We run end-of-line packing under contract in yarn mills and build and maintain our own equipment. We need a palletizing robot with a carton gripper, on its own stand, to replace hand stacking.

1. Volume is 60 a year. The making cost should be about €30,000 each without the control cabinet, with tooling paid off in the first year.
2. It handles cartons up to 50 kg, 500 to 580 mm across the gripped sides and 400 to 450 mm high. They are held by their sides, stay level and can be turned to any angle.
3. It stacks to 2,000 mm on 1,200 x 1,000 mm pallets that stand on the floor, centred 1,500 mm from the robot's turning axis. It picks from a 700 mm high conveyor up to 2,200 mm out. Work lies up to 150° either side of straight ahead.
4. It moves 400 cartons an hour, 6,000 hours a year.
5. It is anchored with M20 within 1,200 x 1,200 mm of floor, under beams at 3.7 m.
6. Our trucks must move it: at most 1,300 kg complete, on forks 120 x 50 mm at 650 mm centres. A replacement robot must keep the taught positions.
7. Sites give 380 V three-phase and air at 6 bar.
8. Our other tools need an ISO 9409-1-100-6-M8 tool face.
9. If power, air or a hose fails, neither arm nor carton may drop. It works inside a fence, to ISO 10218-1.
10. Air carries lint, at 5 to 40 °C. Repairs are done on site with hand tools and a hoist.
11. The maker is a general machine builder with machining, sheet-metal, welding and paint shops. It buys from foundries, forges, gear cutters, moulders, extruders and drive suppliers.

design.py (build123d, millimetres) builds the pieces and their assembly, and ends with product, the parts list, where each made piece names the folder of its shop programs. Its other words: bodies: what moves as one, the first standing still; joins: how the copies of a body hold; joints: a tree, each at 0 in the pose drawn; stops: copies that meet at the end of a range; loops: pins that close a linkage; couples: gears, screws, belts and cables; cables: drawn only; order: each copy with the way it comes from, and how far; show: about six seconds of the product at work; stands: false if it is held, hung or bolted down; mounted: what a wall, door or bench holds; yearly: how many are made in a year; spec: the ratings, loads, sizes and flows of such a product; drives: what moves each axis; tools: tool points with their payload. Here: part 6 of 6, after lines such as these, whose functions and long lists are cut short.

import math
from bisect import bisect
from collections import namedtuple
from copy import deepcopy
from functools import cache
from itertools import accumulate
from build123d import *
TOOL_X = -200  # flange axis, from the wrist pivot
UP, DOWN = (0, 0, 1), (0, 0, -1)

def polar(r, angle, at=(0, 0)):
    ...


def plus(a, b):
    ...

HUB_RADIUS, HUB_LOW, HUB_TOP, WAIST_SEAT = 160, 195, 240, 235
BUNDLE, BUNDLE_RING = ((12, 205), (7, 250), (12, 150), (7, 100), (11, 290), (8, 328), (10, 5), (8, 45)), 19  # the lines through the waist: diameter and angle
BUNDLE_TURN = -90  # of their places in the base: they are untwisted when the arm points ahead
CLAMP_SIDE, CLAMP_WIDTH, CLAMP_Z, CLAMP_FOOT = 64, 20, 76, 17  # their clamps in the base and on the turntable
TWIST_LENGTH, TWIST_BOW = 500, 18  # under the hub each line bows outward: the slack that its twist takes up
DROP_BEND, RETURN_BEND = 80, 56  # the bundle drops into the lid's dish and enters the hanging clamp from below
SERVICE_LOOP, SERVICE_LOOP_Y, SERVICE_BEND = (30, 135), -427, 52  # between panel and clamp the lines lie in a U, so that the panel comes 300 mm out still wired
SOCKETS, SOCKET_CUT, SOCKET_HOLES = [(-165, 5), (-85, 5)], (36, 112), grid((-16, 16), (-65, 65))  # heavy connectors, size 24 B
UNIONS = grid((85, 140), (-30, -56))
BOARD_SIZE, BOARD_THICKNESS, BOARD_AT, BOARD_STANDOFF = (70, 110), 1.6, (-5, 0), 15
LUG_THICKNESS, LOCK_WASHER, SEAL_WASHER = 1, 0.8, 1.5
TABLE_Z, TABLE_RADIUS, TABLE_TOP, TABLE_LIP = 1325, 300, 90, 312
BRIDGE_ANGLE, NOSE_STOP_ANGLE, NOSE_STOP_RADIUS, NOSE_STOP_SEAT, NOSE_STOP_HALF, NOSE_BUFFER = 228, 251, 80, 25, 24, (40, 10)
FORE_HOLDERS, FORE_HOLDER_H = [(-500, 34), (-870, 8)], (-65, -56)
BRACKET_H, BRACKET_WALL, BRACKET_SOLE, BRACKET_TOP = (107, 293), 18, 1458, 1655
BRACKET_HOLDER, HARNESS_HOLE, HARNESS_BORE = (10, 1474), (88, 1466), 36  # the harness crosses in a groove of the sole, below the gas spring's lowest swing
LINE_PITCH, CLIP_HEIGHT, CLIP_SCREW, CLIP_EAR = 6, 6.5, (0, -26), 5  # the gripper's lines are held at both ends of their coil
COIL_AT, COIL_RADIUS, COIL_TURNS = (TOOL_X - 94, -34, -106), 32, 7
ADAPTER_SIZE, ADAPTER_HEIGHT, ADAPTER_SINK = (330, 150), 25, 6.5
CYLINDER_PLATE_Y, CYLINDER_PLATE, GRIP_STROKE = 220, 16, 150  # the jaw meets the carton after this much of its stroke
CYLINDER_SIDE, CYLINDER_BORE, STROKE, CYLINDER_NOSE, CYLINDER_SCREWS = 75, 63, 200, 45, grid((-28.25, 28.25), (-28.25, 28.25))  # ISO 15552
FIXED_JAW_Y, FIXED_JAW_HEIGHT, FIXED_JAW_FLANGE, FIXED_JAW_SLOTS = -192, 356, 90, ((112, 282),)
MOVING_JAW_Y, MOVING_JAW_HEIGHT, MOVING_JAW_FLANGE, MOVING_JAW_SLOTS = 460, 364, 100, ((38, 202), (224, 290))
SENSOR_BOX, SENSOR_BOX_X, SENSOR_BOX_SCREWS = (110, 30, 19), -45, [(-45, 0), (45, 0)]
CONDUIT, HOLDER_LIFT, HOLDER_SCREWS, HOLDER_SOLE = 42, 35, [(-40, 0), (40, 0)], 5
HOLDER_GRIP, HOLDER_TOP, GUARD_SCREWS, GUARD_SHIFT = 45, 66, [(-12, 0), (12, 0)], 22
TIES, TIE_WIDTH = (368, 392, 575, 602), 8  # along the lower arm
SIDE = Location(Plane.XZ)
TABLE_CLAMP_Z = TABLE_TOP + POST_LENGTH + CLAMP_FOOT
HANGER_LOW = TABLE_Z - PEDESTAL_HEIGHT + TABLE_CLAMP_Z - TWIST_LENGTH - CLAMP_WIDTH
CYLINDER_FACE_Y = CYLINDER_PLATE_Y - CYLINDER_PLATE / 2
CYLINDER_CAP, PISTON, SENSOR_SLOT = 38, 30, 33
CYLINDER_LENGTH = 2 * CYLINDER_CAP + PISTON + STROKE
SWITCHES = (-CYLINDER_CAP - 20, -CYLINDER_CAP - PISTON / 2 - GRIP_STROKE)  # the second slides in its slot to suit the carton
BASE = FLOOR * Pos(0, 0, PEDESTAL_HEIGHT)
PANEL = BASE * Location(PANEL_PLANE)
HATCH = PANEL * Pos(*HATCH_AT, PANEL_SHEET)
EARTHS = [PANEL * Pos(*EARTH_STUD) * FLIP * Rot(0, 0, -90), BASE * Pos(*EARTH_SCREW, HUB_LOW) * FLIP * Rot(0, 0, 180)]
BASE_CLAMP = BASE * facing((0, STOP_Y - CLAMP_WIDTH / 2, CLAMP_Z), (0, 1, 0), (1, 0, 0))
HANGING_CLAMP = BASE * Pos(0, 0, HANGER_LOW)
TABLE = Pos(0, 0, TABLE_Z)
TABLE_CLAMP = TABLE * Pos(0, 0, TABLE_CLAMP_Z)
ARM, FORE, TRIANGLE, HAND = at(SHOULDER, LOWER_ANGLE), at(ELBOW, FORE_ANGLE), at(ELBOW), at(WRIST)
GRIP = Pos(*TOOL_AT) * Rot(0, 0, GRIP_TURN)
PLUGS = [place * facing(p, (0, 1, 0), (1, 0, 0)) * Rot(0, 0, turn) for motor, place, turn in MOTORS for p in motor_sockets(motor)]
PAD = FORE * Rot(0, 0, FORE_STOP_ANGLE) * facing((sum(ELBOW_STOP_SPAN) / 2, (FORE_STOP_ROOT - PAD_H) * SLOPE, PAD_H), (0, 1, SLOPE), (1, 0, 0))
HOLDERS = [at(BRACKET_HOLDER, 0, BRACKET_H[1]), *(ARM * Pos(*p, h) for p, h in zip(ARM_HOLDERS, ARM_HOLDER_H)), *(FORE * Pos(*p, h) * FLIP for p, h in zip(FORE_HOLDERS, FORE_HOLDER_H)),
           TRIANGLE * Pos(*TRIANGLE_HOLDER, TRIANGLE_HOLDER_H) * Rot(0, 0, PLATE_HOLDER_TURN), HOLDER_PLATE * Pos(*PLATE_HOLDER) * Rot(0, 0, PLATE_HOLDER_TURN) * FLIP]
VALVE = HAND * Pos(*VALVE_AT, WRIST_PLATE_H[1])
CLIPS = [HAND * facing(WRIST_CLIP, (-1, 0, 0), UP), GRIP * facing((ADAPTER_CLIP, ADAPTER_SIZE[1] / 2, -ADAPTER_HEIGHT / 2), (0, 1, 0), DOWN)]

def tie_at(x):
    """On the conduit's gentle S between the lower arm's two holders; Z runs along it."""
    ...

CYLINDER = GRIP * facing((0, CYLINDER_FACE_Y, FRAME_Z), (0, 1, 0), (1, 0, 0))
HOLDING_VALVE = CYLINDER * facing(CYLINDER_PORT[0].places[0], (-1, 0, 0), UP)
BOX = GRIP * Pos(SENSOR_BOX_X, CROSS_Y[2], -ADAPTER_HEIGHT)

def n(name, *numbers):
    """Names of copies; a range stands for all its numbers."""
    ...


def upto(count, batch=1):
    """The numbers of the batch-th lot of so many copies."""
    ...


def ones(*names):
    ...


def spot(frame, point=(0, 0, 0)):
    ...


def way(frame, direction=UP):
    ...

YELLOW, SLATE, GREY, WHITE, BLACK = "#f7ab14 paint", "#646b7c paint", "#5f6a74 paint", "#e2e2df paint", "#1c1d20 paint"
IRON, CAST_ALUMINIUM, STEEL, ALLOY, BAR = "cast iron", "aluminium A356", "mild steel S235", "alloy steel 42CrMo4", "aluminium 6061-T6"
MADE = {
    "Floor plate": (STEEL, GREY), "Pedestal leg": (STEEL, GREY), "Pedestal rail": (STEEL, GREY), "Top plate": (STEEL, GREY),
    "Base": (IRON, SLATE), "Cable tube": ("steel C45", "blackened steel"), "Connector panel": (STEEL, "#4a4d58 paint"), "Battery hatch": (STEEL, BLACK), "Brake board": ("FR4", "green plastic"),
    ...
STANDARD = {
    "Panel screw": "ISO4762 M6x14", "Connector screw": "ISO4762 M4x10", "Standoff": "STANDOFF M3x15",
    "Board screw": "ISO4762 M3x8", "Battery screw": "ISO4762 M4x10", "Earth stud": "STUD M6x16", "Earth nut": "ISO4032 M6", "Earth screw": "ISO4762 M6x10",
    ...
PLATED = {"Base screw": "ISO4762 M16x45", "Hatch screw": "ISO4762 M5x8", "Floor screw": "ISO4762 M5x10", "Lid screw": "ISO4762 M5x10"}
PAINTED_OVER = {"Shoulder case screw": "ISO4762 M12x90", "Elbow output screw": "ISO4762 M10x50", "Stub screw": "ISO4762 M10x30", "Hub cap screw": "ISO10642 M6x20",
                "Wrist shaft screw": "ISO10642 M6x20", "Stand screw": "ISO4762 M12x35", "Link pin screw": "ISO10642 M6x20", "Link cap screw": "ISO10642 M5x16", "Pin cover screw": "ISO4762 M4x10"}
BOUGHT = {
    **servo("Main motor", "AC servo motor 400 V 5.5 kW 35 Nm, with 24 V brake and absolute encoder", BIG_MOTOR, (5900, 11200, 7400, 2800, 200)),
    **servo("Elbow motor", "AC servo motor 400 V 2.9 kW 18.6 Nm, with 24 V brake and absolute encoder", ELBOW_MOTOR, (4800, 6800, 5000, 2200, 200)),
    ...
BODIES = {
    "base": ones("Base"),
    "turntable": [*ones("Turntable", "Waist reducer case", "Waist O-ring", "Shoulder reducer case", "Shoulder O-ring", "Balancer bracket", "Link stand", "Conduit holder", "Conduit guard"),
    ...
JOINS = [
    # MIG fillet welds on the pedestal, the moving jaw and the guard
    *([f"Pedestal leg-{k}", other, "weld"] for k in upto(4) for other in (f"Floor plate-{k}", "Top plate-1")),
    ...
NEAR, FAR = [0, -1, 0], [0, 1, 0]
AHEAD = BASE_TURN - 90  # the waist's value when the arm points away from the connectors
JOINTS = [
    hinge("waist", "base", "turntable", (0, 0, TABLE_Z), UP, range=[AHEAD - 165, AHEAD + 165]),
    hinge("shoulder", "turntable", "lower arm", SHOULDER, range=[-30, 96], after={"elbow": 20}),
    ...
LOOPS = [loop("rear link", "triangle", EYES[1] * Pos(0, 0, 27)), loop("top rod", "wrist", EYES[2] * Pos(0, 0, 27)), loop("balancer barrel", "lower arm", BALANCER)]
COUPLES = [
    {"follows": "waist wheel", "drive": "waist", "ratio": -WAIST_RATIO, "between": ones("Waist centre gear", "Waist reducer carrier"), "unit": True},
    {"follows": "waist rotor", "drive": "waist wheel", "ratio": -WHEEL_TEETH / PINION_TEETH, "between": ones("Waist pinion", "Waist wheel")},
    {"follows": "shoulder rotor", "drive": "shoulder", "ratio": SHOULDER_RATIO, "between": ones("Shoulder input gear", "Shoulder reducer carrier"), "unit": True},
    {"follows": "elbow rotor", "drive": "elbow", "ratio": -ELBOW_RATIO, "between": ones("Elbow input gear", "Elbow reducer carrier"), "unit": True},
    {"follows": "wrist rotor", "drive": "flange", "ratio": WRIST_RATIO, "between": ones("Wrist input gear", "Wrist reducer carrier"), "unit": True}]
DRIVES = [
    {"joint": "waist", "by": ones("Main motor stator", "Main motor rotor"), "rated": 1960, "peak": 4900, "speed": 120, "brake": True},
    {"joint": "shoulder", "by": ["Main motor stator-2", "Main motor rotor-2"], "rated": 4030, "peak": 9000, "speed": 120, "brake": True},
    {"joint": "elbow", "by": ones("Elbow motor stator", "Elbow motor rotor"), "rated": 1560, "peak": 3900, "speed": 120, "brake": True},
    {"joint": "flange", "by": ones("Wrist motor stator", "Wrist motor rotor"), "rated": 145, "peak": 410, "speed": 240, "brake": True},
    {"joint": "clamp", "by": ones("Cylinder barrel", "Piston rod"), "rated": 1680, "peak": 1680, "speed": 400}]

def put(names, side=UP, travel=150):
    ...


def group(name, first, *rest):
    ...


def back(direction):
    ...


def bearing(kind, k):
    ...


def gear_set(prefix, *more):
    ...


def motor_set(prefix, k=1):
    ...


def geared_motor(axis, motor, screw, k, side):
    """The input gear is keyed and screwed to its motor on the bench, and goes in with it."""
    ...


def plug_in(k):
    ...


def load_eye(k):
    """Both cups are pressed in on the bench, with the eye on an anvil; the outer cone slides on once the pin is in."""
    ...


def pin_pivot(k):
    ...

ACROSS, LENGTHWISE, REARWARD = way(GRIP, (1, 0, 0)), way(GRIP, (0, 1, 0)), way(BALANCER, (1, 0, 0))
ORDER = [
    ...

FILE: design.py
    group("forearm", "Forearm-1", put("Shaft seal-3", FAR, 40), put("@elbow reducer", NEAR, 200), put(n("Elbow case screw", upto(12)), NEAR, 70), put(["Grease nipple-3", "Grease plug-3"], FAR, 20),
          put("Tail pin-1", NEAR, 110), put("Pitch sleeve-1", NEAR, 45), put("Elbow pad-1", way(PAD), 20), put("Buffer-1", way(FORE, (*polar(-1, NOSE_STOP_ANGLE + 90), 0)), 20),
          put(bearing("Main", 3), FAR, 40), put("Main spacer-2", NEAR, 100), put("Main shim-2", NEAR, 40), put(bearing("Main", 4), NEAR, 40), put("Main seal-2", FAR, 20), put("Main seal-3", NEAR, 20)),
    put("@forearm", FAR, 100), put(n("Elbow output screw", upto(24)), NEAR, 70),
    geared_motor("Elbow", motor_set("Elbow motor"), "Input screw", 2, NEAR), put("@elbow motor", FAR, 150), put(n("Motor screw", upto(4, 3)), FAR, 45), plug_in(3),
    put("Elbow stub-1", NEAR, 40), put(n("Stub screw", upto(6)), NEAR, 50),
    group("triangle", "Triangle-1", put("Main bearing cup-2", NEAR, 40), put(bearing("Main", 1), FAR, 40), put("Main seal-1", FAR, 20), put("Ear pin-1", FAR, 120), put("Pitch sleeve-2", FAR, 45)),
    put("@triangle", NEAR, 130), put("Main spacer-1", NEAR, 100), put("Main shim-1", NEAR, 40), put("Main bearing cone-2", NEAR, 40), put("Main washer-1", NEAR, 20), put("Main end screw-1", NEAR, 40),
    put("Hub cap-1", NEAR, 20), put(n("Hub cap screw", upto(6)), NEAR, 25),
    # wrist
    group("wrist reducer", *gear_set("Wrist")), geared_motor("Wrist", motor_set("Wrist motor"), "Wrist input screw", 1, DOWN),
    group("flange", "Tool flange-1", put("Flange dowel-1", UP, 30)),
    group("wrist", "Wrist housing-1", put("Wrist seal-1", UP, 40), put("@wrist reducer", DOWN, 140), put(n("Wrist case screw", upto(12)), DOWN, 50), put("@flange", DOWN, 30),
          put(n("Flange screw", upto(10)), DOWN, 70), put("@wrist motor", UP, 120), put(n("Wrist motor screw", upto(4)), UP, 35), plug_in(4), put(["Grease nipple-4", "Grease plug-4"], FAR, 20),
          put("Drain plug-4", back(ACROSS), 20), put("Gripper valve-1", NEAR, 20), put(n("Valve screw", 1, 2), NEAR, 40), put("Line clip-1", way(CLIPS[0]), 20), put("Clip screw-1", way(CLIPS[0]), 25)),
    put("@wrist", (-1, 0, 0), 160), put("Wrist shaft-1", NEAR, 220), put(n("Wrist shaft screw", upto(6)), NEAR, 25), put("Wrist sleeve-1", FAR, 70), put("Main washer-2", FAR, 25),
    put("Main end screw-2", FAR, 40), put("Link cap-5", FAR, 15), put(n("Link cap screw", upto(4, 5)), FAR, 20),
    # levelling rods
    put(["Dowel-2", "Diamond pin-2"], UP, 30), group("stand", "Link stand-1", *load_eye(1)), put("@stand", UP, 40), put(n("Stand screw", upto(4)), UP, 55),
    group("rear link", "Rear link-1", *load_eye(2)), put("@rear link", (1, 0, 0), 300), *pin_pivot(1), *pin_pivot(2),
    group("top rod", "Top rod-1", *load_eye(3), *load_eye(4)), put("@top rod", UP, 150), *pin_pivot(3), *pin_pivot(4),
    # conduit holders
    put("Holder plate-1", FAR, 20), put(n("Holder plate screw", 1, 2), FAR, 20),
    put(n("Conduit holder", 1, 2, 3, 6), NEAR, 30), put(n("Holder screw", upto(6), 11, 12), NEAR, 20),
    put(n("Conduit holder", 4, 5, 7), FAR, 30), put(n("Holder screw", 7, 8, 9, 10) + n("Short holder screw", 1, 2), FAR, 20),
    group("guard", "Conduit guard-1", put("Guard band-1", NEAR, 20)), put("@guard", NEAR, 70), put(n("Guard screw", 1, 2), NEAR, 20), {"put": n("Cable tie", upto(4)), "in_place": "tied"},
    # gripper
    group("jaw", "Moving jaw-1", put(n("Jaw rib", upto(4)), LENGTHWISE, 120), put(ones("Moving facing", "Lower facing"), back(LENGTHWISE), 20)),
    group("fixed jaw", "Fixed jaw-1", put("Jaw strip-1", back(LENGTHWISE), 70), put(n("Strip screw", upto(4)), back(LENGTHWISE), 25), put("Fixed facing-1", LENGTHWISE, 20)),
    group("cylinder", "Cylinder plate-1", put(ones("Cylinder barrel", "Piston rod"), back(LENGTHWISE), 300), put(ones("Open reed switch", "Shut reed switch"), DOWN, 20),
          put(n("Cylinder screw", upto(4)), LENGTHWISE, 40), put("Holding valve-1", back(ACROSS), 20),
          put("Rod nut-1", LENGTHWISE, 30), put("Floating joint-1", LENGTHWISE, 30), put("Rod lug-1", LENGTHWISE, 50)),
    group("frame", "Frame end-1", put(n("Slot nut", upto(4, 2)), ACROSS, 300), put("Frame side-1", ACROSS, 40), put("@cylinder", back(ACROSS), 60), put("Frame end-2", back(ACROSS), 60),
          put(n("Rail nut", 11, 12), back(ACROSS), 160), put(n("Corner screw", upto(6)), ACROSS, 70), put("Frame side-2", back(ACROSS), 40), put(n("Corner screw", upto(6, 2)), back(ACROSS), 70),
          put(n("Slot nut", upto(4), 9, 10), back(LENGTHWISE), 365), put(n("Rail nut", upto(10)), LENGTHWISE, 340), put(n("Guide rail", 1, 2), DOWN, 30), put(n("Rail screw", upto(10)), DOWN, 40),
          put(n("Carriage", 1, 2), LENGTHWISE, 140), put(n("Profile cap", 1, 3), back(LENGTHWISE), 20), put(n("Profile cap", 2, 4), LENGTHWISE, 20),
          put("@jaw", DOWN, 40), put(n("Carriage screw", upto(8)) + n("Lug screw", upto(4)), DOWN, 35), put("@fixed jaw", DOWN, 40),
          put(n("Jaw washer", upto(6)), DOWN, 20), put(n("Fixed jaw screw", upto(6)), DOWN, 35), put("Sensor box-1", UP, 20), put(n("Box screw", 1, 2), UP, 40)),
    put(ones("Centring ring", "Tool dowel"), DOWN, 30), put("Adapter plate-1", DOWN, 30), put(n("Tool screw", upto(6)), DOWN, 50),
    put("Line clip-2", LENGTHWISE, 20), put("Clip screw-2", LENGTHWISE, 25), put("@frame", DOWN, 50), put(n("Adapter screw", upto(4)), UP, 40)]


# ---------------------------------------------------------------- cables
def run(body, frame, *points):
    """Points of a cable on one body; each is a place and a direction in the frame."""
    return [[body, spot(frame, p), way(frame, d)] for p, d in points]


def held(body, k, sense=1):
    return run(body, HOLDERS[k - 1], *(((sense * x, 0, HOLDER_LIFT), (sense, 0, 0)) for x in (-HOLDER_GRIP, HOLDER_GRIP)))


def plugged(body, k):
    return run(body, PLUGS[k - 1], ((50, 0, 26), (-1, 0, 0)))


def cable(d, finish, *parts):
    return {"d": d, "finish": finish, "through": [point for part in parts for point in part]}


def behind_panel(d, start, end, depth):
    """A lead that bows from one place on the panel's back to another."""
    across = Vector(*end[:2]) - Vector(*start[:2])
    return cable(d, RUBBER, run("base", PANEL, (start, DOWN), ((start[0] + across.X / 2, start[1] + across.Y / 2, -depth), tuple(across)), (end, UP)))


def service_loop(across, up):
    """Along the housing's roof, down round a bend and back over its floor; the line lies so far off the bundle's middle."""
    (start, turn), y, z, r = SERVICE_LOOP, SERVICE_LOOP_Y + across, CLAMP_Z + SERVICE_BEND, SERVICE_BEND + up
    return run("base", BASE, ((start, y, z + r), (1, 0, 0)), ((turn, y, z + r), (1, 0, 0)), ((turn + r, y, z), DOWN), ((turn, y, z - r), (-1, 0, 0)), ((turn / 2, y, z - r), (-1, 0, 0)))


def return_loop(x, y):
    """Down through the floor's opening, round a U in the lid's dish and up through this place in the hanging clamp."""
    drop, r = DROP_BEND - y, RETURN_BEND + y
    leg, z = -RETURN_BEND - r, CLAMP_Z - y
    return run("base", BASE, ((x, leg - drop, z), (0, 1, 0)), ((x, leg, z - drop), DOWN), ((x, leg, HANGER_LOW), DOWN), ((x, -RETURN_BEND, HANGER_LOW - r), (0, 1, 0)),
               ((x, y, HANGER_LOW), UP), ((x, y, HANGER_LOW + CLAMP_WIDTH), UP))


def twist(angle):
    """From the hanging clamp through the bow to the hub's grommet, with an even share of the waist's turn."""
    free = HUB_LOW - 5 - HANGER_LOW - CLAMP_WIDTH
    return run("base", HANGING_CLAMP, *(((*polar(r, angle + BUNDLE_TURN - AHEAD * z / TWIST_LENGTH), CLAMP_WIDTH + z), UP) for r, z in ((BUNDLE_RING + TWIST_BOW, free / 2), (BUNDLE_RING, free))))


def riser(k, start, finish, *onward, first=()):
    """The k-th line from the back of the panel, round the service loop, through the base's two clamps and up the waist's tube to the turntable's clamp."""
    d, angle = BUNDLE[k]
    low, top = (polar(BUNDLE_RING, angle + turn) for turn in (BUNDLE_TURN, 0))
    return cable(d, finish, run("base", PANEL, (start, DOWN), *first), service_loop(*low), run("base", BASE_CLAMP, *(((*low, z), UP) for z in (-2, CLAMP_WIDTH + 2))),
                 return_loop(*low), twist(angle), run("turntable", TABLE_CLAMP, *(((*top, z), UP) for z in (0, CLAMP_WIDTH))), *onward)


def to_conduit(k, dx, dz):
    """The k-th line arches from the turntable's clamp down to its place in the bracket's hole."""
    x, z = plus(HARNESS_HOLE, (dx, dz))
    mouth, bend = BRACKET_H[0] - 7, TABLE_Z + TABLE_CLAMP_Z + CLAMP_WIDTH - z
    start, end = Vector(*polar(BUNDLE_RING, BUNDLE[k][1]), CLAMP_WIDTH), Vector(x, bend - mouth, CLAMP_WIDTH)
    crown = (start + end) / 2 + Vector(UP) * (end - start).length / 2
    return [*run("turntable", TABLE_CLAMP, (crown, end - start), (end, DOWN)),
            *run("turntable", SIDE, ((x, z, mouth), UP), ((x, z, BRACKET_H[1] + 3), UP),
                 ((BRACKET_HOLDER[0] + HOLDER_GRIP, BRACKET_HOLDER[1] + dz, BRACKET_H[1] + HOLDER_LIFT + dx), (-1, 0, 0)))]


def from_conduit(dy, dh):
    """Out of the conduit's end and over the wrist pivot's far lug."""
    h = FORE_HOLDER_H[1] - HOLDER_LIFT + dh
    return [*run("forearm", FORE, ((FORE_HOLDERS[1][0] - 45, FORE_HOLDERS[1][1] + dy, h), (-1, 0, 0))), *run("wrist", HAND, ((40, 12 + dy, h - 58), (-1, 0.1, -0.4)), ((-50, 40 + dy, h - 48), (-1, 0.4, 0.5)))]


def spiral(k):
    """The k-th of three strands, bonded side by side, from the valve through the wrist's clip and down a coil, which stretches as the flange turns, to the gripper's clip."""
    y = -LINE_PITCH * k
    coil = [(plus(COIL_AT, (COIL_RADIUS * math.cos(a), -3 * LINE_PITCH * a / math.tau, COIL_RADIUS * math.sin(a))), (-math.sin(a), -0.09, math.cos(a)))
            for a in (math.pi * (1 + q / 2) for q in range(4 * COIL_TURNS))]
    return [*run("wrist", VALVE, ((12 * k - 12, -18, 12), (0, -1, 0))), *run("wrist", HAND * Pos(0, y), ((TOOL_X - 78, -128, 100), (-0.8, 0.2, -0.55))),
            *run("wrist", CLIPS[0], *(((x, y, CLIP_HEIGHT), (-1, 0, 0)) for x in (10, -10))), *run("wrist", HAND * Pos(0, y), *coil),
            *run("gripper", CLIPS[1], *(((x, y, CLIP_HEIGHT), (1, 0, 0)) for x in (-10, 10)))]


def to_box(k):
    return run("gripper", BOX, ((18 * k - 27, -SENSOR_BOX[1] / 2, SENSOR_BOX[2] / 2), (0, 1, 0)))


LEAD_RISE = ADAPTER_SIZE[1] / 2 + 20 - CYLINDER_FACE_Y  # the reed switches' leads come up beyond the adapter plate
OPENING_PORT = (-CYLINDER_SIDE / 2, 0, CYLINDER_CAP / 2 - CYLINDER_LENGTH)
SILVER, LEAD_GREY, RUBBER, ORANGE, GREEN_YELLOW = "#c3c5ca plastic", "#d8d6d0 plastic", "black rubber", "#f0542a plastic", "#8fb52e plastic"
POWER, SIGNAL = (*SOCKETS[0], -22), (*SOCKETS[1], -22)
# The cabinet (three-phase 380 V, 12 kVA) holds the fuses, the four servo drives and the two-channel stop circuit. A stop is of category 1: the drives slow the arm
# and hold it while the brakes close, and then the contactors cut the drives. The robot works inside a fence, whose gates are in that circuit.
# Each brake is switched in both poles, by two force-guided relays in the cabinet, one in each channel of the stop circuit, which reads them back before every start.
# Beside them a two-pole hold-to-run button behind a key switch frees that axis alone without drive power.
# The seven cables through the waist are torsion-rated PUR robot cables with spiral screens, for +/-360 degrees a metre; the air hose is of PU and rated alike.
# Along the axis they lie greased and untied, and are clamped at marks that leave them the slack of their bow.
# The plugs' crimp contacts are pushed into their housings once the cables have been drawn through tube, bracket and conduit.
# Rails, all from the cabinet through the two heavy connectors:
#   drive outputs, 400 V: waist and shoulder 21 A rated and 52 A peak (4 x 4 mm2 each); elbow 12 A and 28 A (4 x 2.5 mm2); wrist 3 A and 9 A (4 x 1 mm2)
#   earth: from the power connector to the panel's stud and to the base; the fourth core of each motor's cable earths that motor and its casting
#   brakes, 24 V 2.7 A: four switched pairs (0.8 A, wrist 0.3 A) to the brake board, each through a fuse and on in the signal cables; a 43 V clamp ends each coil's current in 30 ms
#   brake sensing, 24 V 3 mA, limited to 20 mA: to the board's dividers, and four analogue inputs back; a shut brake reads 12 V, and a welded contact or a shorted core 0 or 24 V, which bars the next start
#   encoders, 5 V 1 A and RS-485, one pair to each drive, backed by the 3.6 V battery box; in the waist's, the shoulder's and the arm's signal cables
#   gripper, 24 V 0.3 A: two outputs of the I/O board to the valve's coils and three inputs from the reed switches and the pressure switch, through the sensor box and the arm's signal cable
#   air, 6 bar: from one union on the panel (three are spare) to the valve, and from it to both ends of the cylinder, with a pilot line from the opening port to the holding valve;
#     if air, power or any hose fails, that valve keeps the grip, and should the gripping side fall under 5 bar its switch stops the robot
CABLES = [
    riser(0, plus(POWER, (0, 35, 0)), LEAD_GREY, run("turntable", TABLE, ((-50, -4, 300), (-0.3, 0.3, 1)), ((-68, 130, 400), (0, 1, 0.6))), plugged("turntable", 1)),
    riser(1, plus(SIGNAL, (0, 35, 0)), LEAD_GREY, run("turntable", TABLE, ((-44, -20, 320), (-0.3, 0.2, 1)), ((-54, 130, 450), (0, 1, 0.6))), plugged("turntable", 2)),
    riser(2, POWER, LEAD_GREY, run("turntable", TABLE, ((-68, 56, 254), (-0.3, 1, 0)), ((-90, 300, 170), (-0.6, 1, 0.4))), plugged("turntable", 3)),
    riser(3, SIGNAL, LEAD_GREY, run("turntable", TABLE, ((-52, 40, 274), (-0.4, 1, 0.2)), ((-80, 330, 150), (-0.6, 1, 0.4))), plugged("turntable", 4)),
    riser(4, plus(POWER, (0, -20, 0)), LEAD_GREY, to_conduit(4, 0, 7.5)),
    riser(5, plus(POWER, (0, -35, 0)), RUBBER, to_conduit(5, -8.5, -1)),
    riser(6, plus(SIGNAL, (0, -35, 0)), RUBBER, to_conduit(6, 0, -8)),
    riser(7, (*UNIONS[0], -4), RUBBER, to_conduit(7, 8.5, -1), first=(((40, -18, -80), (-1, 0.2, -0.4)), ((-22, 12, -122), (0, 1, -0.7)))),
    cable(5, GREEN_YELLOW, run("base", PANEL, (plus(POWER, (8, 48, 0)), DOWN), (plus(POWER, (24, 22, -30)), (0.5, -1, 0))), run("base", EARTHS[0], ((22, 0, LOCK_WASHER + 3.2), (-1, 0, 0)))),
    # the base's earth lead is the last to go taut
    cable(5, GREEN_YELLOW, run("base", PANEL, (plus(POWER, (-10, 16, 0)), DOWN)), run("base", BASE, ((-205, -430, 60), (0, 1, -0.2)), ((-200, -245, 95), UP), ((-205, -385, 150), (0, -1, 0.3))),
          run("base", EARTHS[1], ((22, 0, LOCK_WASHER + 3.2), (-1, 0, 0)))),
    # the brake board's sensing, its four switched pairs and its four outputs
    *(behind_panel(d, plus(SIGNAL, (x, y, 0)), (BOARD_AT[0], to, SIGNAL[2]), depth) for d, x, y, to, depth in ((5, -2, 48, 48, 66), (7, 8, 36, 33, 60), (6, 8, -48, -42, 60))),
    cable(4, RUBBER, run("base", HATCH, ((-30, 0, -24), DOWN)), run("base", PANEL, ((15, 70, -92), (-1, 0, 0)), (plus(SIGNAL, (8, 18, 0)), UP))),

    # the conduit: the elbow's and the wrist's power cables, the signal cable, which branches at both, and the air hose run on inside it
    cable(CONDUIT, SILVER, held("turntable", 1, -1), run("turntable", SIDE, ((-190, 1456, 335), (-1, 0, 0))),
          run("lower arm", ARM, ((-130, 62, 342), (1, 0.35, 0)), ((70, 84, 342), (1, -0.05, 0))), held("lower arm", 2),
          *(run("lower arm", tie_at(x), ((0, 0, 0), UP)) for x in TIES), held("lower arm", 3),
          # it bows out past the hub cap, 725 long where the shoulder's forward end needs 700
          run("lower arm", ARM, ((865, 55, 315), (0.8, 0.1, 0.85))),
          run("triangle", TRIANGLE, ((-125, -55, 425), (-0.7, 0.35, 0.55)), ((-255, 35, 445), (-0.6, 0.55, -0.3)), ((-300, 140, 370), (0.1, 0.8, -0.65))), held("triangle", 6),
          # and loops over the elbow, 995 long where the forearm's steepest needs 990
          run("triangle", TRIANGLE, ((65, 340, 240), (0.85, -0.25, -0.4)), ((190, 360, 5), (-0.2, 0.2, -0.95))), run("forearm", FORE, ((-5, 350, -140), (-0.85, -0.4, -0.25))), held("forearm", 7, -1),
          run("forearm", FORE, ((-370, 50, -104), (-1, -0.45, 0))), held("forearm", 4, -1), run("forearm", FORE, ((-715, -64, -120), (-1, 0, 0))), held("forearm", 5, -1)),
    *(cable(d, LEAD_GREY, run("forearm", HOLDERS[6], ((x, 0, HOLDER_LIFT + CONDUIT / 2 - 2), UP)), plugged("forearm", k)) for d, x, k in ((11, 52, 5), (7, 38, 6))),
    cable(8, RUBBER, from_conduit(0, -10), plugged("wrist", 7)), cable(6, RUBBER, from_conduit(11, -2), plugged("wrist", 8)),
    cable(8, RUBBER, from_conduit(0, 8), run("wrist", HAND, ((-112, 36, -40), UP), ((-118, 14, 105), UP)), run("wrist", VALVE, ((55, 0, 16), (-1, 0, 0)))),
    cable(5, RUBBER, from_conduit(10, 9), run("wrist", HAND, ((-126, 48, -40), UP), ((-132, 24, 105), UP)), run("wrist", VALVE, ((40, 11, 16), (0, -1, 0)))),
    cable(6, ORANGE, spiral(0), run("gripper", CYLINDER, (OPENING_PORT, (1, 0, 0)))),
    cable(6, ORANGE, spiral(2), run("gripper", HOLDING_VALVE, ((-38, 0, 24), (1, 0, 0)))),
    cable(4, ORANGE, run("gripper", CYLINDER, (plus(OPENING_PORT, (0, 9, 0)), (-1, 0, 0)), (plus(OPENING_PORT, (-16, 12, 30)), UP)), run("gripper", HOLDING_VALVE, ((-38, 0, 12), (1, 0, 0)))),
    cable(5, RUBBER, spiral(1), run("gripper", GRIP, ((-110, 105, -46), (0, 1, 0)), ((-105, 300, 25), (0, 1, 0))), to_box(0)),
    cable(3, RUBBER, run("gripper", HOLDING_VALVE, ((-38, 0, 36), (-1, 0, 0))), run("gripper", GRIP, ((-78, CYLINDER_PLATE_Y - 95, -35), UP), ((-80, 300, 10), (0, 1, 0))), to_box(1)),
    *(cable(3, RUBBER, run("gripper", CYLINDER, ((3, SENSOR_SLOT + 7, z), (1, 0.1, 0)), ((40 + 5 * k, 22, z), (0, -1, 0)), ((40 + 5 * k, -30, max(z + 12, LEAD_RISE)), (0, -1, 0.4)), ((20, -58 - 4 * k, 50), (-0.3, 0, 1))), to_box(k))
      for k, z in enumerate(SWITCHES, 2))]

CARTON = (0, (FIXED_JAW_Y + MOVING_JAW_Y - GRIP_STROKE) / 2, -330)
product = {
    "name": "Four-axis palletizing robot",
    "yearly": 60,
    "pieces": {**{name: {"folder": name.lower().replace(" ", "_"), "material": material, "finish": finish} for name, (material, finish) in MADE.items()},
               "Tail pin": {"folder": "stop_pin", "material": STEEL, "finish": YELLOW}, "Strip screw": {"bought": "ISO10642 M5x16", "finish": WHITE},
               **{name: {"bought": size} for name, size in STANDARD.items()}, **{name: {"bought": size, "finish": "zinc steel"} for name, size in PLATED.items()},
               **{name: {"bought": size, "finish": "#d8920c paint"} for name, size in PAINTED_OVER.items()}, **BOUGHT},
    "bodies": BODIES, "joins": JOINS, "joints": JOINTS, "loops": LOOPS, "couples": COUPLES, "drives": DRIVES, "order": ORDER, "cables": CABLES,
    "stops": [{"joint": "clamp", "at": end, "between": ones("Piston rod", "Cylinder barrel")} for end in (0, STROKE)],
    "tools": [{"on": "Tool flange-1", "at": spot(GRIP, CARTON), "payload_kg": 50}],
    "show": [{"move": {"shoulder": 45, "elbow": 10}, "seconds": 1.2}, {"move": {"clamp": GRIP_STROKE}, "seconds": 0.5}, {"move": {"shoulder": 15, "elbow": 0}, "seconds": 1},
             {"move": {"waist": -150, "flange": 90}, "seconds": 1.5}, {"move": {"shoulder": 65, "elbow": -5}, "seconds": 1.1}, {"move": {"clamp": 0}, "seconds": 0.4},
             {"move": {"waist": 0, "shoulder": 0, "elbow": 0, "flange": 0}, "seconds": 1.6}],
    "stands": False, "mounted": n("Floor plate", upto(4)),
    "spec": {"grams": 990000, "volts": 380, "mates": [["Tool flange-1", "PCD 100"]]},
}
